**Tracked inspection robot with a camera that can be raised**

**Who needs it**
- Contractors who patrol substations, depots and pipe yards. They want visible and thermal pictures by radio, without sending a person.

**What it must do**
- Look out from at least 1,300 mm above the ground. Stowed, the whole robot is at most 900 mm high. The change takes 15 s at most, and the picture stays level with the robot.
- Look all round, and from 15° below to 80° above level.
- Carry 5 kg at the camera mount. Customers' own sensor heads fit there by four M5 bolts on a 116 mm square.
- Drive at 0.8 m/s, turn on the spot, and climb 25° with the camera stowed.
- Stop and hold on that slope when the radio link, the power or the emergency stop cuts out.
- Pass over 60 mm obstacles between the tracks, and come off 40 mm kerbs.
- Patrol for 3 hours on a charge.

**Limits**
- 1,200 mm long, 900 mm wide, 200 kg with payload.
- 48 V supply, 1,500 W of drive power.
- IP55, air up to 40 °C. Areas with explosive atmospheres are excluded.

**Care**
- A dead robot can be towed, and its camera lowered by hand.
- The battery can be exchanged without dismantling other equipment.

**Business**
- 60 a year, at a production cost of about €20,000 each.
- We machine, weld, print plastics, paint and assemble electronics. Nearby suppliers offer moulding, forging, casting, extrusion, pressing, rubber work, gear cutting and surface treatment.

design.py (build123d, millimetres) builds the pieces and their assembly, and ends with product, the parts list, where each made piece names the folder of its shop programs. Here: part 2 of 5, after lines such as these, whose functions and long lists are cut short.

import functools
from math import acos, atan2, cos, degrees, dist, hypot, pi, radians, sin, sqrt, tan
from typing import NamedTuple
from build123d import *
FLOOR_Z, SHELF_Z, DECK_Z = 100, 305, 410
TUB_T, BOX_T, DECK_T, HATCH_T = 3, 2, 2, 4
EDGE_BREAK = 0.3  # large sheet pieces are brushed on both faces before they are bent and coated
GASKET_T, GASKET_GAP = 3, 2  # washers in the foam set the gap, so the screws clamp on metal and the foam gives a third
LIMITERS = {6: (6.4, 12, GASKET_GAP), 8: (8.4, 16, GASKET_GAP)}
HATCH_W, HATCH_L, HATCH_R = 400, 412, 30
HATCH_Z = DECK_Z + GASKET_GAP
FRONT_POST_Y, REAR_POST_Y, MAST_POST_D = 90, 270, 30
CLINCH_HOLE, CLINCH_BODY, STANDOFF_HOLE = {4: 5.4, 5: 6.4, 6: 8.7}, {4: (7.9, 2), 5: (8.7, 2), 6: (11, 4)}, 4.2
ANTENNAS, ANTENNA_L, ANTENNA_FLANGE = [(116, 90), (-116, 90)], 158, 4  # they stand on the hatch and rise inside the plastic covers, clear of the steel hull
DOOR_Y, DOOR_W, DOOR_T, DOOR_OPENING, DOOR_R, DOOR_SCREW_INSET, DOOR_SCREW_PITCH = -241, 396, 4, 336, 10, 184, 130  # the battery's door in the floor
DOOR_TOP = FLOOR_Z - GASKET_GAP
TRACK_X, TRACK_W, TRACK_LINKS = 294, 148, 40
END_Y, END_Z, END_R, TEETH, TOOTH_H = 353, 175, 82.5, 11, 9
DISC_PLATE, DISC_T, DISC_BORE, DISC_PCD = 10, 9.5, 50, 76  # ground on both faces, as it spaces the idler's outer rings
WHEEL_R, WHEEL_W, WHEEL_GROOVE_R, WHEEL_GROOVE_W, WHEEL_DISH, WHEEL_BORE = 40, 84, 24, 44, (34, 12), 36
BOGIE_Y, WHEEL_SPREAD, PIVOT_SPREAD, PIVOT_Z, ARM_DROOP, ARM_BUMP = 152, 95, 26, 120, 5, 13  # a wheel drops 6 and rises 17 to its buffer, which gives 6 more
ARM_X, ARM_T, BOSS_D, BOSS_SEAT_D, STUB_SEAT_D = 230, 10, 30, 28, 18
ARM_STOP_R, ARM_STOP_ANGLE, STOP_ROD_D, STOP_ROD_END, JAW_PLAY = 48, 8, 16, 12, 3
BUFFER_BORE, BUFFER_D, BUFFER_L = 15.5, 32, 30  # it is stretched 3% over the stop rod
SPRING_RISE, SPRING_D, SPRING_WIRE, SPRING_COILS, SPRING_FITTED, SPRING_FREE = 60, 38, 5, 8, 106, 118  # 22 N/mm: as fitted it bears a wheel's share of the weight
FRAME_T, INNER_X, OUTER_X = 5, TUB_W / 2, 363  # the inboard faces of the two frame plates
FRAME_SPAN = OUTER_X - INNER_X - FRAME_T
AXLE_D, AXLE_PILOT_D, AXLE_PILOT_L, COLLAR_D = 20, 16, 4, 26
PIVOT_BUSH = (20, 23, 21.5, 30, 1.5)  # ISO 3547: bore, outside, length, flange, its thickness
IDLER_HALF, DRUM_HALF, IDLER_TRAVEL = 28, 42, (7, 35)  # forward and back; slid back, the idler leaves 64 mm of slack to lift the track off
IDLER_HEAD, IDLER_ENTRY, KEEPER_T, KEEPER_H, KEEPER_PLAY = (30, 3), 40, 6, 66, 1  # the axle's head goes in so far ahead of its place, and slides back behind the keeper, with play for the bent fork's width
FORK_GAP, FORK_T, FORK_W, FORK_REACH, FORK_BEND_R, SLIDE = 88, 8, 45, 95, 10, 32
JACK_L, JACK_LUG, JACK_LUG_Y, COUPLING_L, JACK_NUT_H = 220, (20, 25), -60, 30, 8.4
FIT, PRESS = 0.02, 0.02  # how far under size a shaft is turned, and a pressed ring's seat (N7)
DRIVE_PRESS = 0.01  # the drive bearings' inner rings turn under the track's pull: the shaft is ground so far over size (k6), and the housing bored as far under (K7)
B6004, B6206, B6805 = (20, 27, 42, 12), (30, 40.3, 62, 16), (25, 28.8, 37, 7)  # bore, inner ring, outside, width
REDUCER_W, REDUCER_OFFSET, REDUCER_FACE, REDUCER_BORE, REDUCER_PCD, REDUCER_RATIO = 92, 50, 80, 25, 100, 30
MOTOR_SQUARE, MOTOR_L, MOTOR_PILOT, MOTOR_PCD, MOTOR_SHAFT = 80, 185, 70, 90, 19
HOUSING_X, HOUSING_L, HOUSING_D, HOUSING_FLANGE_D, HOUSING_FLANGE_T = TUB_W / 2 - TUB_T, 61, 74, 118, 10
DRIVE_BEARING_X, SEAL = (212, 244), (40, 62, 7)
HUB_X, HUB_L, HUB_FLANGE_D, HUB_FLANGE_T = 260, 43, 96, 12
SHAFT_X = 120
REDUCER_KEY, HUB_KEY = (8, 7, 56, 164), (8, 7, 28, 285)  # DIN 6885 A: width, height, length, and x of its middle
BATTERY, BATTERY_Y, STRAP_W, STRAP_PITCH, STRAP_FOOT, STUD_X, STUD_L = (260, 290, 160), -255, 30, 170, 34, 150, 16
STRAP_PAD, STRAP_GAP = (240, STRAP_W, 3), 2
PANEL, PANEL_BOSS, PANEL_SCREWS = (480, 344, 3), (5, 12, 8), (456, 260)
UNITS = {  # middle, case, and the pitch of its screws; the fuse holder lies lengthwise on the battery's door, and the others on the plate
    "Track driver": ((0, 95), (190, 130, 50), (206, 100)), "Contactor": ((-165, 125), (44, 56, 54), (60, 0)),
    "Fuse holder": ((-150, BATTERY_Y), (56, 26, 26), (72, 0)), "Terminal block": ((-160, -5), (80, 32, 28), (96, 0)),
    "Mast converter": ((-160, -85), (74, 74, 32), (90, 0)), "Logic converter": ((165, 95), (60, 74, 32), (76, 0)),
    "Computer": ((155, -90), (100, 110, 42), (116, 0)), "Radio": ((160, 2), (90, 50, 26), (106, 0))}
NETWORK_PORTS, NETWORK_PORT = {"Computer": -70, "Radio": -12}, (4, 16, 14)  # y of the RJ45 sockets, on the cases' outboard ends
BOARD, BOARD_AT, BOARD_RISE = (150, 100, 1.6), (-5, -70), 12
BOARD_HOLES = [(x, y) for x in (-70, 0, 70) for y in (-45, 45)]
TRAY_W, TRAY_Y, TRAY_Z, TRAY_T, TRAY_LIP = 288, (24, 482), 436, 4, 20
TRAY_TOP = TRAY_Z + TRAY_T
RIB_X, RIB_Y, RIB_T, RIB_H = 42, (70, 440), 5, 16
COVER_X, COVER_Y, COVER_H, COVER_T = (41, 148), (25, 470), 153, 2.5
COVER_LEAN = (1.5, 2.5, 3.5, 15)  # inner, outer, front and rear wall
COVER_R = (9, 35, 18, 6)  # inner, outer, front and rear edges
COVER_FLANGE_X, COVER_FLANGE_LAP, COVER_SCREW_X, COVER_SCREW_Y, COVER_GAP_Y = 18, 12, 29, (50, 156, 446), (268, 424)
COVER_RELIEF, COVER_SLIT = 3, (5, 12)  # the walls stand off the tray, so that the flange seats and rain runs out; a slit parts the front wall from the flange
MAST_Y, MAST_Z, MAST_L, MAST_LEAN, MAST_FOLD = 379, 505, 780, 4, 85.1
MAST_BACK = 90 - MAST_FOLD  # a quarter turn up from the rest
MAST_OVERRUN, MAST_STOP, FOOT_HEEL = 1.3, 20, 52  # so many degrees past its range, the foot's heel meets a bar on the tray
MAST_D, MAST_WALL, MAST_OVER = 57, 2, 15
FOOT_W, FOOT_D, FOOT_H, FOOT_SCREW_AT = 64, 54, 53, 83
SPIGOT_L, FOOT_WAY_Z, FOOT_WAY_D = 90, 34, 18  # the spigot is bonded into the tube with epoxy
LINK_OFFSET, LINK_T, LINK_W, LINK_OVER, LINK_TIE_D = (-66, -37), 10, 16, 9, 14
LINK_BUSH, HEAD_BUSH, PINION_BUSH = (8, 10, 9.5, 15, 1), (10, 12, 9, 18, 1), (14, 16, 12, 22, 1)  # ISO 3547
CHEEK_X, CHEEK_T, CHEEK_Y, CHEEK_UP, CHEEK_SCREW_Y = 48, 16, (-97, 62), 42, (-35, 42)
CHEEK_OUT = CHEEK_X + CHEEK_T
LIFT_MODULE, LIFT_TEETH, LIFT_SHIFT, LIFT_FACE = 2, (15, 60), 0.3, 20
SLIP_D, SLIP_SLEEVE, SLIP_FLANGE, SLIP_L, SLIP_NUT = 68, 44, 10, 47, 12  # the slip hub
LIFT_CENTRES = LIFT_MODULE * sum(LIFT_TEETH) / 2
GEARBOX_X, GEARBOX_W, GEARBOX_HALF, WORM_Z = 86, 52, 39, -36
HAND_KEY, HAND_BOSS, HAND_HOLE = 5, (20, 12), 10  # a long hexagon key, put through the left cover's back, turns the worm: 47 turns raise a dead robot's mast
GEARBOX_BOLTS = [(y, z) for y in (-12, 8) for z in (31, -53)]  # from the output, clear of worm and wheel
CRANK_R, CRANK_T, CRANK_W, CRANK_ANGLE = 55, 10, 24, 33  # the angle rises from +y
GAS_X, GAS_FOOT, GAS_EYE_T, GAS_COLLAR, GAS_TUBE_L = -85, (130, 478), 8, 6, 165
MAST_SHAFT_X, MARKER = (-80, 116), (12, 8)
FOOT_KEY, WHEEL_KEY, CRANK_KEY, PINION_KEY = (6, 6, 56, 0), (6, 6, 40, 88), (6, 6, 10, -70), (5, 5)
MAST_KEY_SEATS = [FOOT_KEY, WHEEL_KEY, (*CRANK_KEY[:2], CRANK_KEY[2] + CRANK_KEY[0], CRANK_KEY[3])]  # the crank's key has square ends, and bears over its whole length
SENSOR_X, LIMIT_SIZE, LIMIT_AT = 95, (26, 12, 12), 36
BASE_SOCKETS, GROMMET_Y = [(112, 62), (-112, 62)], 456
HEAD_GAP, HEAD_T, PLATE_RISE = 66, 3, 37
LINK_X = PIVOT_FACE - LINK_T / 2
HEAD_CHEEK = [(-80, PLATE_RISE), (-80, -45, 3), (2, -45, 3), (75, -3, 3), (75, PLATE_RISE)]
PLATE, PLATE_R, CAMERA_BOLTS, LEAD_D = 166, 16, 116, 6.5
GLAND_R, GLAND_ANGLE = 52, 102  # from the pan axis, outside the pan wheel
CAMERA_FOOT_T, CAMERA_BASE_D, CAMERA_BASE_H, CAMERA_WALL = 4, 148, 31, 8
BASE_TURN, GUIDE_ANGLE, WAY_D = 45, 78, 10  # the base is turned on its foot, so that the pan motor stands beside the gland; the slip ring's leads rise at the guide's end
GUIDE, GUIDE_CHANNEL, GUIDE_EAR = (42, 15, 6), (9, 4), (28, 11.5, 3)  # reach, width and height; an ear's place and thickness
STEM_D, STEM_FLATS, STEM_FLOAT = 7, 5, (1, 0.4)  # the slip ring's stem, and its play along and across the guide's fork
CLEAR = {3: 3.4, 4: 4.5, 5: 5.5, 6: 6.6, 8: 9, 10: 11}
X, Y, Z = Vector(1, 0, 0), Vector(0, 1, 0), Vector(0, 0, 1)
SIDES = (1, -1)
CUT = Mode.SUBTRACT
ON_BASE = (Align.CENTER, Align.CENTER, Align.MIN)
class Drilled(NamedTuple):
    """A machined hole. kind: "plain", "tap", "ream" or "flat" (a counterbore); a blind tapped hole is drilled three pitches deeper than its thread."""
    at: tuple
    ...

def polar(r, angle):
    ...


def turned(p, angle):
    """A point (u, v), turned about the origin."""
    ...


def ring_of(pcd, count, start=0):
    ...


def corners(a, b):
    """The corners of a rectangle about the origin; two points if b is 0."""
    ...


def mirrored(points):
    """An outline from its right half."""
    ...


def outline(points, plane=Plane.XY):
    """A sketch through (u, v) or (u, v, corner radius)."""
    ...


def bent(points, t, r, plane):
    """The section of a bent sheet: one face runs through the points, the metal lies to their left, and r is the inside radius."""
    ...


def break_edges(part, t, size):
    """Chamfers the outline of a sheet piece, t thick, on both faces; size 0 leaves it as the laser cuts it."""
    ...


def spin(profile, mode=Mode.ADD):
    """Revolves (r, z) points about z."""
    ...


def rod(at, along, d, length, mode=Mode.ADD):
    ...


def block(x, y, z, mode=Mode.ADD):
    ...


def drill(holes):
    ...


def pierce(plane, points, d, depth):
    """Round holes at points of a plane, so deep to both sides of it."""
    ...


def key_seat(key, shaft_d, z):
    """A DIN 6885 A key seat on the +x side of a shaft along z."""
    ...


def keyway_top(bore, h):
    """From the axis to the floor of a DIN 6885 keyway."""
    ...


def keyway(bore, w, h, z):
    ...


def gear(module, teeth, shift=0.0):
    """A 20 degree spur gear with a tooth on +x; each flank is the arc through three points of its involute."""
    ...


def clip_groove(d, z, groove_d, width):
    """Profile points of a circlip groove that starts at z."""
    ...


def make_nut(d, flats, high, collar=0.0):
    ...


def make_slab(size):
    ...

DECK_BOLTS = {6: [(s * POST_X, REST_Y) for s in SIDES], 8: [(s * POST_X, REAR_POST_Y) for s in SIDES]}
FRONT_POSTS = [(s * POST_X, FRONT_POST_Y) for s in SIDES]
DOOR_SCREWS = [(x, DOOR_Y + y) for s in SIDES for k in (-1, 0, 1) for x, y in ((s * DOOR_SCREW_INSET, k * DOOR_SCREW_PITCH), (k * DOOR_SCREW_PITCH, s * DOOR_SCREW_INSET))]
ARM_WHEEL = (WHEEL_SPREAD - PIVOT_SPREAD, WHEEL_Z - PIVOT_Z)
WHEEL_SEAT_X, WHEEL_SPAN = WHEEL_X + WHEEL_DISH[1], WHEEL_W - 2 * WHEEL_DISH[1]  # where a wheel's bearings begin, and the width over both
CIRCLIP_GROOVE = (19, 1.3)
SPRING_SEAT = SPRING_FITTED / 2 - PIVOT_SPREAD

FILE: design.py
def make_swing_arm():
    """A bell crank about the origin: the wheel below, a tongue for the spring above, and between them an open jaw, whose flanks meet the buffer only at the ends of the swing."""
    u, w = ARM_WHEEL
    seat, rise, r, bump, droop = SPRING_SEAT, SPRING_RISE, BUFFER_D / 2, ARM_STOP_ANGLE - ARM_BUMP, ARM_STOP_ANGLE + ARM_DROOP
    floor = ARM_STOP_R - r - JAW_PLAY
    jaw = [(*turned(at, angle), corner) for at, angle, corner in (((ARM_STOP_R + r, -r), bump, 12), ((floor, -r), bump, r), ((floor, r), droop, r), ((ARM_STOP_R + 7, r), droop, 4))]
    with BuildPart() as part:
        extrude(outline([(-23, -19, 22), (u - 2, w - 26, 17), (u + 24, w - 2, 17), *jaw, (seat + 12, rise + 20, 6), (seat, rise + 20), (seat, rise + 12), (seat - 14, rise + 10, 3),
                         (seat - 14, rise - 10, 3), (seat, rise - 12), (seat, rise - 22, 2), (-22, 20, 22)]), ARM_T, dir=Z)
        with BuildSketch():
            Circle(BOSS_SEAT_D / 2 + 0.1)
            with Locations(ARM_WHEEL):
                Circle(STUB_SEAT_D / 2 + 0.1)
        extrude(amount=ARM_T, mode=CUT)
    return part.part


BOSS_X = INNER_X + FRAME_T + PIVOT_BUSH[4] + 0.2
BOSS_L = FRAME_SPAN - 2 * PIVOT_BUSH[4] - 0.4


def make_arm_boss():
    step, r = ARM_X + ARM_T - BOSS_X, PIVOT_BUSH[1] / 2
    with BuildPart() as part:
        spin([(r, 0.5), (r + 0.5, 0), (BOSS_SEAT_D / 2 - 0.5, 0), (BOSS_SEAT_D / 2, 0.5), (BOSS_SEAT_D / 2, step), (BOSS_D / 2, step), (BOSS_D / 2, BOSS_L), (r + 0.5, BOSS_L), (r, BOSS_L - 0.5)])
    return part.part


def make_wheel_stub():
    d, seat = AXLE_D - FIT, WHEEL_SEAT_X - ARM_X
    end = seat + WHEEL_SPAN + 5
    with BuildPart() as part:
        spin([(0, 0), (STUB_SEAT_D / 2 - 1, 0), (STUB_SEAT_D / 2, 1), (STUB_SEAT_D / 2, ARM_T), (COLLAR_D / 2, ARM_T), (COLLAR_D / 2, seat), (d / 2, seat),
              *clip_groove(d, seat + WHEEL_SPAN, *CIRCLIP_GROOVE), (d / 2, end - 1), (d / 2 - 1, end), (0, end)])
    return part.part


def make_road_wheel():
    """Two dished rims with the guide horns' groove between them."""
    rim, seat, (dish, floor) = (WHEEL_W - WHEEL_GROOVE_W) / 2, (B6004[2] - PRESS) / 2, WHEEL_DISH
    deep = floor + B6004[3]
    half = [(WHEEL_BORE / 2, deep), (seat, deep), (seat, floor + 0.5), (seat + 0.5, floor), (dish, floor), (dish + 1, 0), (WHEEL_R - 2, 0), (WHEEL_R, 2), (WHEEL_R, rim), (WHEEL_GROOVE_R, rim)]
    with BuildPart() as part:
        spin(half + [(r, WHEEL_W - z) for r, z in half[::-1]])
    return part.part


def make_toothed_disc():
    """Sprocket and idler: one tooth stands on +x."""
    with BuildPart() as part:
        with BuildSketch():
            Circle(END_R)
            with PolarLocations(END_R, TEETH):
                add(outline([(-3, -10), (TOOTH_H, -4.5, 2), (TOOTH_H, 4.5, 2), (-3, 10)]))
            Circle(DISC_BORE / 2 + 0.1, mode=CUT)
            with PolarLocations(61, TEETH):
                Circle(11, mode=CUT)
            with PolarLocations(DISC_PCD / 2, 4, 45):
                Circle(CLEAR[8] / 2, mode=CUT)
        extrude(amount=DISC_T)
    return part.part


DRUM_L, DRUM_WEB = DRUM_HALF - DISC_T / 2, IDLER_HALF - DISC_T / 2
DRUM_HOLES = [Drilled((x, y, DRUM_WEB), -Z, CLEAR[8], DRUM_WEB) for x, y in ring_of(DISC_PCD, 4, 45)]


def make_idler_drum():
    """One each side of the idler's disc, which lies under z = 0."""
    neck, seat, pilot, bore = (WHEEL_GROOVE_W - DISC_T) / 2, (B6004[2] - PRESS) / 2, DISC_BORE / 2, WHEEL_BORE / 2
    with BuildPart() as part:
        spin([(bore, -4), (pilot - 0.5, -4), (pilot, -3.5), (pilot, 0), (HUB_FLANGE_D / 2, 0), (HUB_FLANGE_D / 2, neck), (END_R - 2, neck), (END_R, neck + 2), (END_R, DRUM_L - 1), (END_R - 1, DRUM_L),
              (END_R - 4, DRUM_L), (END_R - 6, DRUM_WEB), (seat + 0.5, DRUM_WEB), (seat, DRUM_WEB - 0.5), (seat, DRUM_WEB - B6004[3]), (bore, DRUM_WEB - B6004[3])])
        drill(DRUM_HOLES)
    return part.part


# The idler's bolt clamps steel on steel: collar, fork, spacers and inner rings, against the slide block and the outer frame.
FORK_OUT = FORK_GAP / 2 + FORK_T
IDLER_SPACER, FORK_SPACER = ((AXLE_D + 0.1, COLLAR_D, length) for length in (2 * (IDLER_HALF - B6004[3]), FORK_GAP / 2 - IDLER_HALF))
SLIDE_L = OUTER_X - TRACK_X - FORK_OUT
IDLER_AXLE_HOLES = [Drilled((0, 0, FRAME_SPAN + 4), -Z, 10, 20, "tap", True)]


def make_idler_axle():
    """The neck between its head and its collar lies in the keeper."""
    r, big, collar, end = (AXLE_D - FIT) / 2, IDLER_HEAD[0] / 2, TRACK_X - FORK_OUT - INNER_X - FRAME_T, FRAME_SPAN + 4
    low, high = -KEEPER_PLAY, KEEPER_T + KEEPER_PLAY
    back = low - IDLER_HEAD[1]
    with BuildPart() as part:
        spin([(0, back), (big - 0.5, back), (big, back + 0.5), *clip_groove(2 * big, low, 2 * r, high - low), (big, collar), (r, collar), (r, end - 1), (r - 1, end), (0, end)])
        drill(IDLER_AXLE_HOLES)
    return part.part


SLIDE_HOLES = [Drilled((0, 0, SLIDE_L), -Z, AXLE_D, SLIDE_L, "ream")]


def make_slide_block():
    """Slides on the outer frame, and is clamped to it once the track is taut."""
    with BuildPart() as part:
        Box(SLIDE, SLIDE, SLIDE_L, align=ON_BASE)
        drill(SLIDE_HOLES)
    return part.part


FORK_HOLES = [Drilled((FORK_OUT, 0, 0), -X, AXLE_D, 2 * FORK_OUT, "ream"), Drilled((0, FORK_REACH + FORK_T, 0), -Y, 10, FORK_T, "tap")]


def make_idler_fork():
    """Takes both ends of the idler's axle, which lies on x, so that one jack screw pushes it square."""
    with BuildPart() as part:
        extrude(bent(mirrored([(-FORK_GAP / 2, -FORK_W / 2), (-FORK_GAP / 2, FORK_REACH)]), FORK_T, FORK_BEND_R, Plane.XY), FORK_W / 2, both=True)
        drill(FORK_HOLES)
    return part.part


FORK_Y, JACK_SEAT_Y = FORK_REACH - END_Y, JACK_LUG_Y - JACK_LUG[0] / 2
JACK_LUG_HOLES = [Drilled((0, 0, 0), Z, 10, 20, "tap", True), Drilled((0, 0, FRAME_SPAN), -Z, 10, 20, "tap", True), Drilled((JACK_LUG[0] / 2, 0, TRACK_X - INNER_X - FRAME_T), -X, CLEAR[10], JACK_LUG[0])]


def make_jack_lug():
    """A bar from frame to frame: the jack screw passes through it, and its long nut bears on it."""
    with BuildPart() as part:
        Box(*JACK_LUG, FRAME_SPAN, align=ON_BASE)
        drill(JACK_LUG_HOLES)
    return part.part


# ======== Track drive

HOUSING_FLANGE_Z = TUB_T + FRAME_T
HOUSING_HOLES = [Drilled((x, y, HOUSING_FLANGE_Z + HOUSING_FLANGE_T), -Z, CLEAR[8], HOUSING_FLANGE_T) for x, y in ring_of(REDUCER_PCD, 4, 45)]
DRIVE_SPACER = (B6206[0] + 0.1, 38, DRIVE_BEARING_X[1] - DRIVE_BEARING_X[0] - B6206[3])


def make_bearing_housing():
    r, seat, flange = HOUSING_D / 2, (B6206[2] - DRIVE_PRESS) / 2, HOUSING_FLANGE_D / 2
    low, high, top = DRIVE_BEARING_X[0] + B6206[3] - HOUSING_X, DRIVE_BEARING_X[1] - HOUSING_X, HOUSING_FLANGE_Z + HOUSING_FLANGE_T
    with BuildPart() as part:
        spin([(seat, 1.5), (seat + 1, 0.5), (r - 1, 0.5), (r, 1.5), (r, HOUSING_FLANGE_Z), (flange, HOUSING_FLANGE_Z), (flange, top - 1), (flange - 1, top), (r, top, 2), (r, HOUSING_L - 1), (r - 1, HOUSING_L),
              (seat + 1, HOUSING_L), (seat, HOUSING_L - 1), (seat, high), (seat - 3, high), (seat - 3, low), (seat, low)])
        drill(HOUSING_HOLES)
    return part.part


SHAFT_L = HUB_X + HUB_L - 1 - SHAFT_X
SHAFT_HOLES = [Drilled((0, 0, SHAFT_L), -Z, 10, 22, "tap", True)]


SHAFT_SEAT, SHAFT_RELIEF = (DRIVE_BEARING_X[0] - SHAFT_X, HUB_X - 0.5 - SHAFT_X), (2.5, 0.3)  # the ground length, and the groove at its shoulder


def make_drive_shaft(stock=0):
    """Both bearings are pressed on one ground seat, and the hub slides on; stock is what is left to grind off the seat."""
    small, large, seat, (collar, end) = (REDUCER_BORE - FIT) / 2, (B6206[0] - FIT) / 2, (B6206[0] + DRIVE_PRESS) / 2 + stock, SHAFT_SEAT
    relief, floor = collar + SHAFT_RELIEF[0], B6206[0] / 2 - SHAFT_RELIEF[1]
    with BuildPart() as part:
        spin([(0, 0), (small - 1, 0), (small, 1), (small, collar - 4), (18, collar - 4), (18, collar), (floor, collar), (floor, relief), (seat, relief), (seat, end - 1), (large, end),
              (large, SHAFT_L - 1), (large - 1, SHAFT_L), (0, SHAFT_L)])
        key_seat(REDUCER_KEY, REDUCER_BORE, REDUCER_KEY[3] - SHAFT_X)
        key_seat(HUB_KEY, B6206[0], HUB_KEY[3] - SHAFT_X)
        drill(SHAFT_HOLES)
    return part.part


HUB_SEAT = TRACK_X - DISC_T / 2 - HUB_X
HUB_HOLES = [Drilled((x, y, HUB_SEAT), -Z, 8, HUB_FLANGE_T, "tap") for x, y in ring_of(DISC_PCD, 4, 45)]


def make_sprocket_hub():
    """With its four screws out, the disc turns on the pilot behind the hub's washer, and the robot can be towed with its brakes on."""
    bore, nose, flange, pilot = B6206[0] / 2, SEAL[0] / 2, HUB_FLANGE_D / 2, DISC_BORE / 2
    with BuildPart() as part:
        spin([(bore, 0.5), (bore + 0.5, 0), (nose - 0.5, 0), (nose, 1.5), (nose, HUB_SEAT - HUB_FLANGE_T, 2), (flange, HUB_SEAT - HUB_FLANGE_T), (flange, HUB_SEAT), (pilot, HUB_SEAT), (pilot, HUB_L - 1), (pilot - 1, HUB_L),
              (bore + 0.5, HUB_L), (bore, HUB_L - 0.5)])
        keyway(B6206[0], *HUB_KEY[:2], (0, HUB_L))
        drill(HUB_HOLES)
    return part.part


REDUCER_HOLES = [*(Drilled((s * REDUCER_W / 2, y, z), -s * X, 8, 15, "tap") for s in SIDES for y, z in ring_of(REDUCER_PCD, 4, 45)),
                 *(Drilled((x, -REDUCER_FACE, REDUCER_OFFSET + z), Y, 6, 12, "tap") for x, z in ring_of(MOTOR_PCD, 4, 45))]


def make_reducer_case():
    """Right-angle reducer; the output lies on x."""
    with BuildPart() as part:
        rod((-REDUCER_W / 2, 0, 0), X, 118, REDUCER_W)
        block((-36, 36), (-60, 60), (-58, REDUCER_OFFSET + 30))
        rod((0, -REDUCER_FACE, REDUCER_OFFSET), Y, 62, 30)
        block((-MOTOR_SQUARE / 2, MOTOR_SQUARE / 2), (-REDUCER_FACE, 14 - REDUCER_FACE), (REDUCER_OFFSET - MOTOR_SQUARE / 2, REDUCER_OFFSET + MOTOR_SQUARE / 2))
        rod((-REDUCER_W / 2, 0, 0), X, 40.1, REDUCER_W, CUT)
        rod((-12, 0, 0), X, 76, 24, CUT)
        rod((0, -REDUCER_FACE, REDUCER_OFFSET), Y, MOTOR_PILOT + 0.05, 4, CUT)
        rod((0, -REDUCER_FACE, REDUCER_OFFSET), Y, 30.1, 130, CUT)
        rod((0, 20 - REDUCER_FACE, REDUCER_OFFSET), Y, 47.1, 14.2, CUT)
        drill(REDUCER_HOLES)
    return part.part


def make_reducer_output():
    with BuildPart() as part:
        Cylinder(20, REDUCER_W - 1)
        Cylinder(34.5, 23.8)
        Cylinder(REDUCER_BORE / 2, REDUCER_W, mode=CUT)
        keyway(REDUCER_BORE, *REDUCER_KEY[:2], (-REDUCER_W, REDUCER_W))
    return part.part


def make_reducer_input():
    with BuildPart() as part:
        rod((0, 0, 5), Z, 30, 124.9)
        rod((0, 0, 20.1), Z, 47, 14)
        rod((0, 0, 5), Z, MOTOR_SHAFT, 32, CUT)
        keyway(MOTOR_SHAFT, 6, 6, (5, 37))
    return part.part


def make_track_motor():
    """Servo motor with brake and encoder; its flange lies on z = 0."""
    with BuildPart() as part:
        with BuildSketch():
            RectangleRounded(MOTOR_SQUARE, MOTOR_SQUARE, 5)
        extrude(amount=-MOTOR_L + 28)
        with Locations(*((x, y, -10) for x, y in corners(MOTOR_SQUARE, MOTOR_SQUARE))):
            Box(30, 30, MOTOR_L, align=(Align.CENTER, Align.CENTER, Align.MAX), mode=CUT)
        rod((0, 0, -MOTOR_L), Z, 66, 30)  # encoder cap
        rod((0, 0, 0), Z, MOTOR_PILOT, 3)
        for z in (-110, -145):
            block((MOTOR_SQUARE / 2, MOTOR_SQUARE / 2 + 14), (-12, 12), (z - 11, z + 11))  # keyed sockets: power with brake, and encoder
        rod((0, 0, 3), -Z, 25.1, 143, CUT)
        rod((0, 0, -20), -Z, 44, 80, CUT)
        pierce(Plane.XY, ring_of(MOTOR_PCD, 4, 45), CLEAR[6], 10)
    return part.part


def make_track_rotor():
    with BuildPart() as part:
        spin([(0, -139.9), (12.5, -139.9), (12.5, -99), (21.5, -99), (21.5, -21), (12.5, -21), (12.5, 3), (MOTOR_SHAFT / 2, 3), (MOTOR_SHAFT / 2, 35), (0, 35)])
        block((0, MOTOR_SHAFT / 2 + 2.5), (-3, 3), (8, 33))
    return part.part


# ======== Battery and electronics

BATTERY_Z, STRAP_TOP = DOOR_TOP + BOX_T, BOX_T + BATTERY[2] + STRAP_GAP
STRAP_STUDS = [(x, BATTERY_Y + y) for x, y in corners(2 * STUD_X, STRAP_PITCH)]
FUSE_AT, FUSE_CASE, FUSE_PITCH = UNITS["Fuse holder"]
FUSE_STUDS = [(FUSE_AT[0], FUSE_AT[1] + y) for y, _ in corners(*FUSE_PITCH)]


def make_battery_door(edge=EDGE_BREAK):
    """With the hull locked to stands, a lifting table under the door and its twelve screws out, it comes down with the pack and the main fuse; mast, deck and electronics stay on. Stands and table are still to be worked out."""
    with BuildPart() as part:
        with BuildSketch():
            with Locations((0, DOOR_Y)):
                RectangleRounded(DOOR_W, DOOR_W, HATCH_R)
        extrude(amount=DOOR_T)
        break_edges(part, DOOR_T, edge)
        pierce(Plane.XY, DOOR_SCREWS, CLEAR[6], DOOR_T)
        pierce(Plane.XY, STRAP_STUDS, 6, DOOR_T)
        pierce(Plane.XY, FUSE_STUDS, 4, DOOR_T)
    return part.part


def make_door_gasket():
    with BuildPart() as part:
        with BuildSketch():
            with Locations((0, DOOR_Y)):
                RectangleRounded(DOOR_W, DOOR_W, HATCH_R)
                RectangleRounded(DOOR_OPENING + 4, DOOR_OPENING + 4, DOOR_R, mode=CUT)
        extrude(amount=GASKET_T)
        pierce(Plane.XY, DOOR_SCREWS, LIMITERS[6][1], GASKET_T)
    return part.part


def make_battery():
    with BuildPart() as part:
        Box(*BATTERY, align=ON_BASE)
        fillet(part.edges(), 4)
        block((-110, -60), (BATTERY[1] / 2, BATTERY[1] / 2 + 16), (110, 135))  # keyed power socket
        block((60, 90), (BATTERY[1] / 2, BATTERY[1] / 2 + 12), (112, 132))  # charge and management socket
    return part.part


def make_battery_tray():
    """Welded to the door; its lips keep the pack from sliding fore and aft."""
    y = BATTERY[1] / 2 + BOX_T + 1
    with BuildPart() as part:
        extrude(bent([(-y, 25), (-y, 0), (y, 0), (y, 25)], BOX_T, BOX_T, Plane.YZ), BATTERY[0] / 2 - 20, both=True)
        with BuildSketch():
            RectangleRounded(BATTERY[0] - 100, BATTERY[1] - 70, 20)
        extrude(amount=BOX_T, mode=CUT)
    return part.part


def make_battery_strap():
    x, top = BATTERY[0] / 2 + 0.5, STRAP_TOP
    with BuildPart() as part:
        extrude(bent(mirrored([(-x - STRAP_FOOT, 0), (-x, 0), (-x, top)]), BOX_T, BOX_T, Plane.XZ), STRAP_W / 2, both=True)
        pierce(Plane.XY, corners(2 * STUD_X, 0), CLEAR[6], BOX_T)
    return part.part


PLATE_UNITS = {name: unit for name, unit in UNITS.items() if name != "Fuse holder"}
UNIT_SCREWS = [(at[0] + u, at[1] + v) for at, _, pitch in PLATE_UNITS.values() for u, v in corners(*pitch)]
BOARD_POSTS = [(BOARD_AT[0] + u, BOARD_AT[1] + v) for u, v in BOARD_HOLES]
PANEL_WAYS = corners(120, 0)


def make_electronics_plate():
    with BuildPart() as part:
        with BuildSketch():
            RectangleRounded(*PANEL[:2], 8)
            with Locations(*PANEL_WAYS):
                SlotOverall(60, 28, mode=CUT)  # cable ways
        extrude(amount=PANEL[2])
        pierce(Plane.XY, corners(*PANEL_SCREWS), CLEAR[5], PANEL[2])
        pierce(Plane.XY, BOARD_POSTS, STANDOFF_HOLE, PANEL[2])
        pierce(Plane.XY, UNIT_SCREWS, CLINCH_HOLE[4], PANEL[2])
    return part.part


def make_unit(name):
    """A cased electrical unit on a 3 mm foot, with its fins or terminals."""
    at, (w, d, h), pitch = UNITS[name]
    with BuildPart() as part:
        with BuildSketch():
            RectangleRounded(pitch[0] + 12, d, 3)
        extrude(amount=3)
        if name == "Contactor":
            Cylinder(w / 2, h - 12, align=ON_BASE)
            with Locations(*((0, y, 0) for y in (-11, 11))):
                Cylinder(4, h, align=ON_BASE)
        else:
            Box(w, d, h, align=ON_BASE)
            with Locations((0, 0, h)), GridLocations(10, 0, int(w / 10) - 1, 1):
                Box(5, d if d > 40 else d - 12, 12 if d > 40 else 8, mode=CUT)
        if name in NETWORK_PORTS:
            with Locations((w / 2, NETWORK_PORTS[name] - at[1], 12)):
                Box(*NETWORK_PORT, align=(Align.MIN, Align.CENTER, Align.CENTER))
        pierce(Plane.XY, corners(*pitch), CLEAR[4], 3)
    return part.part


def make_control_board():
    with BuildPart() as part:
        with BuildSketch():
            RectangleRounded(*BOARD[:2], 3)
        extrude(amount=BOARD[2])
        pierce(Plane.XY, BOARD_HOLES, 3.2, BOARD[2])
    return part.part

def make_panel_part(thread, head):
    """A switch, socket or fuse holder that a nut holds in the tail wall; head is its profile outside, on z = 0."""
    with BuildPart() as part:
        spin([(0, -30), (thread / 2 - 1, -30), (thread / 2 - 1, -12), (thread / 2, -12), (thread / 2, 0), *head])
    return part.part


def make_antenna_socket():
    """A TNC wall socket; the hatch's face is z = 0."""
    with BuildPart() as part:
        spin([(0, -20), (4, -20), (4, -12), (6, -12), (6, 0), (9, 0), (9, ANTENNA_FLANGE), (5.5, ANTENNA_FLANGE), (5.5, ANTENNA_FLANGE + 12), (0, ANTENNA_FLANGE + 12)])
    return part.part


def make_antenna():
    """A sleeve dipole on a TNC plug; its upper 60 mm radiate."""
    with BuildPart() as part:
        spin([(0, 12), (5.5, 12), (5.5, 0), (7.5, 0), (7.5, 18), (6.5, 19), (6.5, 50), (4.5, ANTENNA_L, 3), (0, ANTENNA_L)])
    return part.part


def make_isolator():
    with BuildPart() as part:
        add(make_panel_part(22, [(24, 0), (24, 6), (14, 10), (0, 10)]))
        block((-20, 20), (-4, 4), (10, 26))
    return part.part


# ======== Mast base

PINION_Y = MAST_Y - LIFT_CENTRES
CHEEK_BOLTS = [(s * (CHEEK_X + CHEEK_T / 2), MAST_Y + y) for s in SIDES for y in CHEEK_SCREW_Y]
COVER_SCREWS = [(s * COVER_SCREW_X, y) for s in SIDES for y in COVER_SCREW_Y]
GAS_BRACKET_X, SENSOR_BRACKET_FOOT = GAS_X + GAS_EYE_T / 2 + GAS_COLLAR, 22
GAS_BRACKET_SCREWS = [(GAS_BRACKET_X - 22, GAS_FOOT[0] + y) for y in (-16, 16)]
SENSOR_BRACKET_SCREWS = [(-SENSOR_X - SENSOR_BRACKET_FOOT, MAST_Y + y) for y in (-14, 14)]
FRONT_POST = (CLEAR[8], MAST_POST_D, TRAY_Z - HATCH_Z - HATCH_T)
REAR_POST = (CLEAR[8], MAST_POST_D, TRAY_Z - DECK_Z)


def make_tray(edge=EDGE_BREAK):
    x = TRAY_W / 2
    with BuildPart() as part:
        extrude(bent([(-x, TRAY_LIP), (-x, 0), (x, 0), (x, TRAY_LIP)], TRAY_T, TRAY_T, Plane.XZ.offset(-TRAY_Y[0])), TRAY_Y[1] - TRAY_Y[0], dir=Y)
        break_edges(part, TRAY_T, edge)
        pierce(Plane.XY, FRONT_POSTS + DECK_BOLTS[8] + CHEEK_BOLTS, CLEAR[8], TRAY_T)
        pierce(Plane.XY, BASE_SOCKETS, 24, TRAY_T)
        pierce(Plane.XY, ANTENNAS, 20, TRAY_T)
        pierce(Plane.XY, [(0, GROMMET_Y)], 16, TRAY_T)
        pierce(Plane.XY, COVER_SCREWS + SENSOR_BRACKET_SCREWS, CLINCH_HOLE[5], TRAY_T)
        pierce(Plane.XY, GAS_BRACKET_SCREWS, CLINCH_HOLE[6], TRAY_T)
    return part.part


def make_tray_rib():
    """Carries the mast's moment from the cheeks to the posts."""
    (front, rear), run = RIB_Y, 30
    with BuildPart() as part:
        extrude(outline([(front, 0), (front, -RIB_T), (front + run, -RIB_H), (rear - run, -RIB_H), (rear, -RIB_T), (rear, 0)], Plane.YZ), RIB_T / 2, both=True)
    return part.part


STOP_LEAN = radians(MAST_BACK + MAST_OVERRUN - MAST_LEAN)
MAST_STOP_Y = MAST_Y - FOOT_D / 2 * cos(STOP_LEAN) - FOOT_HEEL * sin(STOP_LEAN) - MAST_STOP / 2


def make_mast_stop():
    """Square bar on the tray."""
    return make_slab((FOOT_W, MAST_STOP, MAST_STOP))


@functools.cache
def cover_body(side, wall):
    """A cover's solid on z = 0, so far inside its skin; its walls run on below."""
    (x0, x1), (y0, y1), top, low = COVER_X, COVER_Y, COVER_H - wall, -10
    inner, outer, front, rear = (tan(radians(a)) for a in COVER_LEAN)
    r_inner, r_outer, r_front, r_rear = (r - wall for r in COVER_R)
    with BuildPart() as part:
        extrude(outline([(side * (x0 + wall + inner * low), low), (side * (x1 - wall - outer * low), low), (side * (x1 - wall - outer * top), top, r_outer), (side * (x0 + wall + inner * top), top)], Plane.XZ), 2 * y1, both=True)
        extrude(outline([(y0 + wall + front * low, low), (y1 - wall - rear * low, low), (y1 - wall - rear * COVER_H, COVER_H), (y0 + wall + front * COVER_H, COVER_H)], Plane.YZ), 2 * x1, both=True, mode=Mode.INTERSECT)
        facing = lambda way: max(part.faces().filter_by(GeomType.PLANE), key=lambda f: f.normal_at().dot(way))
        rising = lambda face: [e for e in face.edges() if e.center().Z > low + 1]
        fillet([e for e in rising(facing(-Y)) if side * e.center().X > x0 + 15], r_front)
        fillet([e for e in rising(facing(-side * X)) if e.center().Y < y1 - 60], r_inner)
        fillet(rising(facing(Y)), r_rear)
    return part.part


COVER_SLOTS = [(MAST_Y, 30, MAST_Z - TRAY_TOP), (MAST_Y + LINK_OFFSET[0], 18, MAST_Z + LINK_OFFSET[1] - TRAY_TOP)]  # y, width and height of the round end
COVER_NOTCH = (TRAY_W / 2 - TRAY_T, 2 * TRAY_T + 1, TRAY_LIP - TRAY_T + 2)  # middle, width and height


WORM_AT = (GEARBOX_X + GEARBOX_W / 2, MAST_Z + WORM_Z)


def cover_holes(side):
    """The left cover's back has the hole for the worm's key, square to its wall."""
    lean, high = radians(COVER_LEAN[3]), WORM_AT[1] - TRAY_TOP
    return [Drilled((WORM_AT[0], COVER_Y[1] - high * tan(lean), high), Vector(0, -cos(lean), -sin(lean)), HAND_HOLE, COVER_T + 1)] * (side > 0)


def cover_gap(side):
    """Where the flange makes way for the mast's foot and the links."""
    with BuildSketch() as sketch:
        with Locations((side * (COVER_X[0] - 15.2), sum(COVER_GAP_Y) / 2)):
            RectangleRounded(30, COVER_GAP_Y[1] - COVER_GAP_Y[0], 9)
    return sketch.sketch


def make_cover(side):
    """Formed sheet with a flange in the slot; slits let it down over the pivots, and notches over the tray's lip."""
    with BuildPart() as part:
        add(cover_body(side, 0))
        block((side * COVER_FLANGE_X, side * (COVER_X[0] + COVER_FLANGE_LAP)), COVER_Y, (0, COVER_T))
        add(cover_body(side, COVER_T), mode=CUT)
        split(bisect_by=Plane.XY)
        block((side * (COVER_X[0] + COVER_FLANGE_LAP), side * TRAY_W), (0, 2 * COVER_Y[1]), (0, COVER_RELIEF), CUT)
        extrude(cover_gap(side), COVER_T + 1, mode=CUT)
        with Locations((side * COVER_NOTCH[0], COVER_Y[1] / 2, 0)):
            Box(COVER_NOTCH[1], 2 * COVER_Y[1], 2 * COVER_NOTCH[2], mode=CUT)
        with Locations((side * (COVER_X[0] + COVER_FLANGE_LAP + COVER_SLIT[0] / 2), COVER_Y[0], 0)):
            Box(COVER_SLIT[0], 20, 2 * COVER_SLIT[1], mode=CUT)
        for y, width, high in COVER_SLOTS:
            with BuildSketch(Plane.YZ):
                with Locations((y, 0)):
                    SlotCenterToCenter(2 * high, width, rotation=90)
            extrude(amount=side * (COVER_X[0] + 10), mode=CUT)
        pierce(Plane.XY, [(side * COVER_SCREW_X, y) for y in COVER_SCREW_Y], CLEAR[5], COVER_T)
        drill(cover_holes(side))
    return part.part


def make_left_cover():
    return make_cover(1)


def make_right_cover():
    return make_cover(-1)


CHEEK_OUTLINE = [(CHEEK_Y[0], TRAY_TOP - MAST_Z), (CHEEK_Y[1], TRAY_TOP - MAST_Z), (CHEEK_Y[1], CHEEK_UP, 25), (CHEEK_Y[0], CHEEK_UP, 10)]
CRANK_ENDS = [(CRANK_ANGLE - MAST_BACK, -1), (CRANK_ANGLE + MAST_FOLD, 1)]
LIMITS = [(Vector(*polar(LIMIT_AT, a)) + Vector(*polar(CRANK_W / 2 + 2 + LIMIT_SIZE[0] / 2, a + way * 90)), a + way * 90) for a, way in CRANK_ENDS]  # middle and heading of each limit switch
LIMIT_SCREWS = [at + Vector(*polar(u, a)) for at, a in LIMITS for u in (-3, 7)]


def cheek_holes(side):
    """Seen from outside; z = 0 is the inner face, and +y is up."""
    holes = [Drilled((side * LINK_OFFSET[0], LINK_OFFSET[1], CHEEK_T), -Z, LINK_BUSH[0], CHEEK_T, "ream"), *(Drilled((side * y, TRAY_TOP - MAST_Z, CHEEK_T / 2), Y, 8, 18, "tap", True) for y in CHEEK_SCREW_Y)]
    if side > 0:
        return holes + [Drilled((-LIFT_CENTRES, 0, CHEEK_T), -Z, PINION_BUSH[1], CHEEK_T, "ream"), *(Drilled((y - LIFT_CENTRES, z, CHEEK_T), -Z, 6, CHEEK_T, "tap") for y, z in GEARBOX_BOLTS)]
    return holes + [Drilled((-p.X, p.Y, CHEEK_T), -Z, 3, 9, "tap", True) for p in LIMIT_SCREWS]


def make_cheek(side):
    """Bearing block of the mast shaft and of the links' lower pin."""
    seat = (B6004[2] - PRESS) / 2
    with BuildPart() as part:
        extrude(outline([(side * p[0], *p[1:]) for p in CHEEK_OUTLINE]), CHEEK_T, dir=Z)
        with Locations((0, 0, CHEEK_T)):
            CounterBoreHole(B6004[2] / 2 - 3, seat, B6004[3])
            CounterSinkHole(seat, seat + 0.5, 1, 90)
        drill(cheek_holes(side))
    return part.part


def make_left_cheek():
    return make_cheek(1)


def make_right_cheek():
    return make_cheek(-1)


MAST_SPACER = (AXLE_D + 0.1, COLLAR_D, CHEEK_OUT - B6004[3] - FOOT_W / 2)
LIFT_GEAR_X = CHEEK_OUT + 1
MAST_SHAFT_HOLES = [Drilled((0, 0, MAST_SHAFT_X[0]), Z, 6, 10, "tap", True)]


def make_mast_shaft():
    """Keyed to the foot, the slip hub and the crank. Quenched and tempered, as plain C45 would be near its yield when the hub slips."""
    d, (low, high) = AXLE_D - FIT, MAST_SHAFT_X
    with BuildPart() as part:
        spin([(0, low), (d / 2 - 0.5, low), (d / 2, low + 0.5), *clip_groove(d, -LIFT_GEAR_X - CRANK_T - CIRCLIP_GROOVE[1], *CIRCLIP_GROOVE), *clip_groove(d, LIFT_GEAR_X + SLIP_L, *CIRCLIP_GROOVE),
              (d / 2, high - 0.5), (d / 2 - 0.5, high), (0, high)])
        for key in MAST_KEY_SEATS:
            key_seat(key, AXLE_D, key[3])
        drill(MAST_SHAFT_HOLES)
    return part.part


def make_marker():
    """A brass screw, M6, that holds the angle sensor's magnet clear of the steel shaft."""
    with BuildPart() as part:
        with BuildSketch():
            RegularPolygon(MARKER[0] / 2, 6)
        extrude(amount=MARKER[1])
        rod((0, 0, 0), -Z, 6, 8)
    return part.part


LIFT_WHEEL_HOLES = [Drilled((x, y, LIFT_FACE), -Z, 12, LIFT_FACE) for x, y in ring_of(92, 8, 22.5)]


def make_lift_wheel():
    """It rides on the slip hub's sleeve, and its web lies between the linings."""
    bore, recess = (SLIP_SLEEVE + 0.05) / 2, SLIP_D / 2 + 2
    with BuildPart() as part:
        extrude(gear(LIFT_MODULE, LIFT_TEETH[1], -LIFT_SHIFT), LIFT_FACE, dir=Z)
        spin([(0, 0), (recess, 0), (recess, SLIP_FLANGE), (bore + 0.5, SLIP_FLANGE), (bore, SLIP_FLANGE + 0.5), (bore, LIFT_FACE), (0, LIFT_FACE)], CUT)
        drill(LIFT_WHEEL_HOLES)
    return part.part


def make_slip_hub():
    """Slips at 160 N m if the mast is struck."""
    with BuildPart() as part:
        spin([(AXLE_D / 2, 0), (SLIP_D / 2, 0), (SLIP_D / 2, SLIP_FLANGE), (SLIP_SLEEVE / 2, SLIP_FLANGE), (SLIP_SLEEVE / 2, SLIP_L), (AXLE_D / 2, SLIP_L)])
        keyway(AXLE_D, *WHEEL_KEY[:2], (0, SLIP_L))
    return part.part


def make_slip_nut():
    """The hub's outer lining, thrust ring, disc springs and nut."""
    bore, r, nut = SLIP_SLEEVE / 2, SLIP_D / 2, SLIP_L - SLIP_NUT
    with BuildPart() as part:
        spin([(bore + 0.1, LIFT_FACE), (r, LIFT_FACE), (r, LIFT_FACE + 7), (r - 2, LIFT_FACE + 7), (r - 6, nut), (bore + 0.1, nut)])
        with Locations((0, 0, nut)):
            add(make_nut(SLIP_SLEEVE, 55, SLIP_NUT))
    return part.part


def make_lift_pinion():
    bore = PINION_BUSH[0] / 2
    with BuildPart() as part:
        extrude(gear(LIFT_MODULE, LIFT_TEETH[0], LIFT_SHIFT), LIFT_FACE, dir=Z)
        spin([(0, 0), (bore + 0.5, 0), (bore, 0.5), (bore, LIFT_FACE - 0.5), (bore + 0.5, LIFT_FACE), (0, LIFT_FACE)], CUT)
        keyway(2 * bore, *PINION_KEY, (0, LIFT_FACE))
    return part.part


GEARBOX_SPACER = (CLEAR[6], 12, GEARBOX_X - CHEEK_OUT)


def make_gearmotor():
    """Worm gearbox with a planetary first stage and its motor."""
    half, mid = GEARBOX_HALF, GEARBOX_W / 2
    with BuildPart() as part:
        extrude(outline([(-half, -62, 9), (half, -62, 9), (half, 40, 30), (-half, 40, 9)], Plane.YZ), GEARBOX_W, dir=X)
        rod((mid, -half, WORM_Z), -Y, 46, 90 - half)
        rod((mid, -90, WORM_Z), -Y, 52, 105)
        rod((mid, half, WORM_Z), Y, *HAND_BOSS)
        with Locations(Plane(origin=(mid, half + HAND_BOSS[1], WORM_Z), z_dir=Y)):
            CounterSinkHole(HAND_KEY / 2 + 1, HAND_BOSS[0] / 2 - 1, HAND_BOSS[1], 90)  # a funnel leads the key into the worm's end
        with BuildSketch(Plane(origin=(mid, half, WORM_Z), z_dir=Y)):
            RegularPolygon(HAND_KEY / 2, 6, major_radius=False)
        extrude(amount=-8, mode=CUT)
        rod((0, 0, 0), X, 20.1, 44, CUT)
        pierce(Plane.YZ, GEARBOX_BOLTS, CLEAR[6], GEARBOX_W)
        pierce(Plane.YZ.offset(GEARBOX_W), GEARBOX_BOLTS, 11, mid)
    return part.part


def make_gearmotor_output():
    with BuildPart() as part:
        rod((0, 0, 0), Z, 20, 43.9)
        rod((0, 0, 0), -Z, PINION_BUSH[0] - 0.03, GEARBOX_X - CHEEK_X - 4)
        block((0, PINION_BUSH[0] / 2 + 2), (-2.5, 2.5), (-LIFT_FACE, -2))
    return part.part


CRANK_EYE = polar(CRANK_R, CRANK_ANGLE - MAST_LEAN)
CRANK_HOLES = [Drilled((0, 0, CRANK_T), -Z, AXLE_D, CRANK_T, "ream"), Drilled((*CRANK_EYE, CRANK_T), -Z, 6, CRANK_T, "tap")]


def make_crank():
    """Takes the gas spring, and is the flag of both limit switches."""
    with BuildPart() as part:
        with BuildSketch():
            Circle(20)
            SlotCenterPoint(Vector(*CRANK_EYE) / 2, CRANK_EYE, CRANK_W)
        extrude(amount=CRANK_T)
        drill(CRANK_HOLES)
        keyway(AXLE_D, *CRANK_KEY[:2], (0, CRANK_T))
    return part.part


CRANK_PIN = (MAST_Y + polar(CRANK_R, CRANK_ANGLE)[0], MAST_Z + polar(CRANK_R, CRANK_ANGLE)[1])
GAS_L, GAS_ANGLE = dist(GAS_FOOT, CRANK_PIN), degrees(atan2(CRANK_PIN[1] - GAS_FOOT[1], CRANK_PIN[0] - GAS_FOOT[0]))
E_CLIP_7, E_CLIP_9 = (7, 14, 0.9), (9, 18.5, 1.1)
PIN_PLAY = 0.6  # between cheek and E-clip, for the coat and the scatter of the cheeks' spacing


def make_gas_tube():
    with BuildPart() as part:
        Cylinder(9, GAS_EYE_T)
        rod((5, 0, 0), X, GAS_EYE_T - 1, 14)
        rod((16, 0, 0), X, 18, GAS_TUBE_L - 16)
        rod((20, 0, 0), X, 14.1, GAS_TUBE_L - 40, CUT)
        rod((20, 0, 0), X, 8.05, GAS_TUBE_L, CUT)
        Cylinder(4.05, GAS_EYE_T, mode=CUT)
    return part.part


def make_gas_rod():
    with BuildPart() as part:
        Cylinder(9, GAS_EYE_T + 0.2)
        rod((0, 0, 0), -X, 8, GAS_L - 120)
        rod((120 - GAS_L, 0, 0), X, 14, 15)
        Cylinder(4.05, GAS_EYE_T + 1, mode=CUT)
    return part.part


def make_gas_stud():
    """A shoulder screw, M6; the shoulder seats on z = 0."""
    high = GAS_COLLAR + GAS_EYE_T + 0.2
    with BuildPart() as part:
        spin([(0, -9.5), (3, -9.5), (3, 0), (4, 0), (4, high), (6.5, high), (6.5, high + 5), (0, high + 5)])
        with BuildSketch(Plane.XY.offset(high + 5)):
            RegularPolygon(2, 6, major_radius=False)
        extrude(amount=-3, mode=CUT)
    return part.part


GAS_BRACKET_HOLES = [Drilled((0, 0, GAS_FOOT[1] - TRAY_TOP), X, 6, TRAY_T, "tap")]


def make_gas_bracket():
    """Its upright's face toward the spring lies on x = 0."""
    high = GAS_FOOT[1] - TRAY_TOP
    with BuildPart() as part:
        extrude(bent([(-33, 0), (TRAY_T, 0), (TRAY_T, high + 14)], TRAY_T, TRAY_T, Plane.XZ), 26, both=True)
        pierce(Plane.XY, [(x - GAS_BRACKET_X, y - GAS_FOOT[0]) for x, y in GAS_BRACKET_SCREWS], CLEAR[6], TRAY_T)
        drill(GAS_BRACKET_HOLES)
    return part.part


def make_sensor_bracket():
    high = MAST_Z - TRAY_TOP
    with BuildPart() as part:
        extrude(bent([(0, high + 18), (0, 0), (SENSOR_BRACKET_FOOT + 9, 0)], BOX_T, BOX_T, Plane.XZ), 23, both=True)
        pierce(Plane.XY, [(SENSOR_BRACKET_FOOT, y - MAST_Y) for _, y in SENSOR_BRACKET_SCREWS], CLEAR[5], BOX_T)
        pierce(Plane.YZ, [(0, high)], 18.4, BOX_T)
    return part.part


def make_angle_sensor():
    """Contactless, with an M18 nose that looks along -z."""
    with BuildPart() as part:
        spin([(0, -BOX_T - 5), (9, -BOX_T - 5), (9, 0), (12, 0), (12, 4), (9, 4), (9, 14), (0, 14)])
    return part.part


def make_limit_switch():
    with BuildPart() as part:
        Box(*LIMIT_SIZE, align=ON_BASE)
        pierce(Plane.XY, [(-3, 0), (7, 0)], CLEAR[3], LIMIT_SIZE[2])
        pierce(Plane.XY.offset(LIMIT_SIZE[2]), [(-3, 0), (7, 0)], 6, 3.5)
    return part.part


def make_grommet():
    with BuildPart() as part:
        spin([(4.5, -2), (8, -2), (9, 0), (8, 0), (8, TRAY_T), (10, TRAY_T), (10, TRAY_T + 2), (4.5, TRAY_T + 2)])
    return part.part


# ======== Mast, links and head bracket

SPIGOT_D = MAST_D - 2 * MAST_WALL - 0.3
MAST_SCREW_WAYS = [Vector(*polar(1, a)) for a in (45, 135, 225, 315)]
FOOT_HOLES = [Drilled((FOOT_W / 2, 0, 0), -X, AXLE_D, FOOT_W, "ream"), Drilled((0, 0, FOOT_H + SPIGOT_L), -Z, 24, FOOT_H + SPIGOT_L - 22, blind=True), Drilled((0, FOOT_D / 2, FOOT_WAY_Z), -Y, FOOT_WAY_D, FOOT_D / 2),
              *(Drilled(tuple(w * (SPIGOT_D / 2) + Z * FOOT_SCREW_AT), -w, 5, SPIGOT_D / 2 - 11, "tap") for w in MAST_SCREW_WAYS)]


def make_mast_foot():
    """Keyed on the shaft, with a spigot that is bonded and screwed in the tube, a heel for the stop and a way for the camera's cable."""
    with BuildPart() as part:
        block((-FOOT_W / 2, FOOT_W / 2), (-FOOT_D / 2, FOOT_D / 2), (-FOOT_HEEL, FOOT_H))
        rod((0, 0, FOOT_H), Z, SPIGOT_D, SPIGOT_L)
        chamfer(part.edges().sort_by(Axis.Z)[-1], 1)
        drill(FOOT_HOLES)
        block((-FOOT_W, FOOT_W), (0, keyway_top(AXLE_D, FOOT_KEY[1])), (-FOOT_KEY[0] / 2, FOOT_KEY[0] / 2), CUT)
    return part.part


def make_foot_grommet():
    """A plug-in cable bush, through which the camera's lead slides as the mast folds."""
    r, bore = FOOT_WAY_D / 2, LEAD_D / 2 + 0.5
    with BuildPart() as part:
        spin([(bore + 1.5, -8), (r - 1, -8), (r, -7), (r, 0), (r + 2, 0), (r + 2, 2), (bore + 2, 2), (bore, -1), (bore, -4)])
    return part.part


HEAD_BOSS_D, HEAD_BOSS_L, MAST_NOTCH, GLAND_AT = 18, 13, (22, 90), polar(GLAND_R, GLAND_ANGLE)
MAST_HOLES = [*(Drilled(tuple(w * (MAST_D / 2) + Z * FOOT_SCREW_AT), -w, CLEAR[5], MAST_WALL + 1) for w in MAST_SCREW_WAYS), *(Drilled((s * MAST_D / 2, 0, MAST_L), -s * X, HEAD_BOSS_D + 0.1, 6) for s in SIDES)]
HEAD_BOSS = (HEAD_BUSH[1], HEAD_BOSS_D, HEAD_BOSS_L)


def mast_notch():
    """At the back of the tube's top, it passes the camera's lead, and its gland as the mast folds."""
    with BuildSketch(Plane.XZ) as sketch:
        with Locations((GLAND_AT[0], MAST_L + MAST_OVER)):
            SlotOverall(2 * MAST_NOTCH[1], MAST_NOTCH[0], rotation=90)
    return sketch.sketch


def make_mast_tube():
    with BuildPart() as part:
        with BuildSketch(Plane.XY.offset(FOOT_H)):
            Circle(MAST_D / 2)
            Circle(MAST_D / 2 - MAST_WALL, mode=CUT)
        extrude(amount=MAST_L + MAST_OVER - FOOT_H)
        extrude(mast_notch(), MAST_D, dir=Y, mode=CUT)
        drill(MAST_HOLES)
    return part.part


LINK_HOLES = [Drilled((LINK_T / 2, 0, z), -X, LINK_BUSH[1], LINK_T, "ream") for z in (0, MAST_L)]
LINK_TIE = (LINK_BUSH[1], LINK_TIE_D, 2 * LINK_X - LINK_T, 0.3)


def make_link():
    """Flat bar 16 x 10."""
    with BuildPart() as part:
        block((-LINK_T / 2, LINK_T / 2), (-LINK_W / 2, LINK_W / 2), (-LINK_OVER, MAST_L + LINK_OVER))
        drill(LINK_HOLES)
    return part.part


HEAD_PIN_HEAD, LINK_PIN_HEAD = (14, 1.2), (11, 2.5)


def make_pivot_pin(d, grip, head, clip):
    """A headed pin along -z, with an E-clip's groove past its grip."""
    r, seat = d / 2 - 0.02, -grip - PIN_PLAY - clip[2]
    end = seat - 2.5
    with BuildPart() as part:
        spin([(0, end), (r - 0.5, end), (r, end + 0.5), *clip_groove(2 * r, seat - 0.03, clip[0], clip[2] + 0.05), (r, 0), (head[0] / 2, 0), (head[0] / 2, head[1] - 0.4), (head[0] / 2 - 0.4, head[1]), (0, head[1])])
    return part.part


def make_head_pin():
    return make_pivot_pin(HEAD_BUSH[0], HEAD_GAP + 2 * HEAD_T, HEAD_PIN_HEAD, E_CLIP_9)


def make_upper_link_pin():
    return make_pivot_pin(LINK_BUSH[0], HEAD_GAP + 2 * HEAD_T, LINK_PIN_HEAD, E_CLIP_7)


def make_lower_link_pin():
    return make_pivot_pin(LINK_BUSH[0], 2 * CHEEK_OUT, LINK_PIN_HEAD, E_CLIP_7)


LINK_SPACER = (LINK_BUSH[0] + 0.1, LINK_TIE_D, CHEEK_X - HEAD_GAP / 2)
HEAD_CHEEK_HOLES = [Drilled((HEAD_T, 0, 0), -X, HEAD_BUSH[0], HEAD_T, "ream"), Drilled((HEAD_T, *LINK_OFFSET), -X, LINK_BUSH[0], HEAD_T, "ream")]


def make_head_cheek():
    with BuildPart() as part:
        extrude(outline(HEAD_CHEEK, Plane.YZ), HEAD_T, dir=X)
        drill(HEAD_CHEEK_HOLES)
    return part.part


def make_camera_plate():
    with BuildPart() as part:
        with BuildSketch():
            RectangleRounded(PLATE, PLATE, PLATE_R)
        extrude(amount=HEAD_T)
        pierce(Plane.XY, corners(CAMERA_BOLTS, CAMERA_BOLTS), CLEAR[5], HEAD_T)
        pierce(Plane.XY, [GLAND_AT], 20, HEAD_T)
    return part.part


# ======== Camera: fixed base and pan drive

BASE_SCREWS = ring_of(CAMERA_BASE_D - CAMERA_WALL, 4)
GUIDE_EARS = [(GUIDE_EAR[0], s * GUIDE_EAR[1]) for s in SIDES]
CAMERA_FOOT_HOLES = [Drilled((*at, CAMERA_FOOT_T), -Z, d, CAMERA_FOOT_T, "tap") for at, d in ((GLAND_AT, 12), *((turned(ear, GUIDE_ANGLE), 3) for ear in GUIDE_EARS))]
FOOT_SINKS, FOOT_SINK_D = [Drilled((x, y, 0), Z, CLEAR[3], CAMERA_FOOT_T) for x, y in BASE_SCREWS], 6.8


def make_camera_foot():
    with BuildPart() as part:
        with BuildSketch() as plan:
            Circle(CAMERA_BASE_D / 2 + 1)
            for a in (45, 135):
                SlotCenterToCenter(CAMERA_BOLTS * sqrt(2), 20, rotation=a)
            fillet([v for v in plan.vertices() if abs(hypot(v.X, v.Y) - CAMERA_BASE_D / 2 - 1) < 0.01 and abs(v.Y) > 1], 6)
        extrude(amount=CAMERA_FOOT_T)
        pierce(Plane.XY, corners(CAMERA_BOLTS, CAMERA_BOLTS), CLEAR[5], CAMERA_FOOT_T)
        with Locations(*(Plane(origin=h.at, z_dir=-Z) for h in FOOT_SINKS)):
            CounterSinkHole(CLEAR[3] / 2, FOOT_SINK_D / 2, counter_sink_angle=90)
        drill(CAMERA_FOOT_HOLES)
    return part.part


def make_lead_guide():
    """Shuts the slip ring's leads in under the pan wheel. Its fork keeps the ring's stem from turning, and lets it float."""
    (reach, width, high), (channel, deep), (along_play, across_play) = GUIDE, GUIDE_CHANNEL, STEM_FLOAT
    fork = STEM_FLATS / 2 + across_play
    with BuildPart() as part:
        block((-STEM_D, reach), (-width / 2, width / 2), (0, high))
        with BuildSketch():
            with Locations((GUIDE_EAR[0], 0)):
                SlotCenterToCenter(2 * GUIDE_EAR[1], 8, rotation=90)
        extrude(amount=GUIDE_EAR[2])
        block((-STEM_D, reach), (-channel / 2, channel / 2), (0, deep), CUT)
        extrude(outline(mirrored([(fork, 0), (fork, high - 0.6), (fork + 0.6, high)]), Plane.YZ.offset(-STEM_D)), 1.5 * STEM_D + along_play, dir=X, mode=CUT)
        pierce(Plane.XY, GUIDE_EARS, CLEAR[3], high)
    return part.part
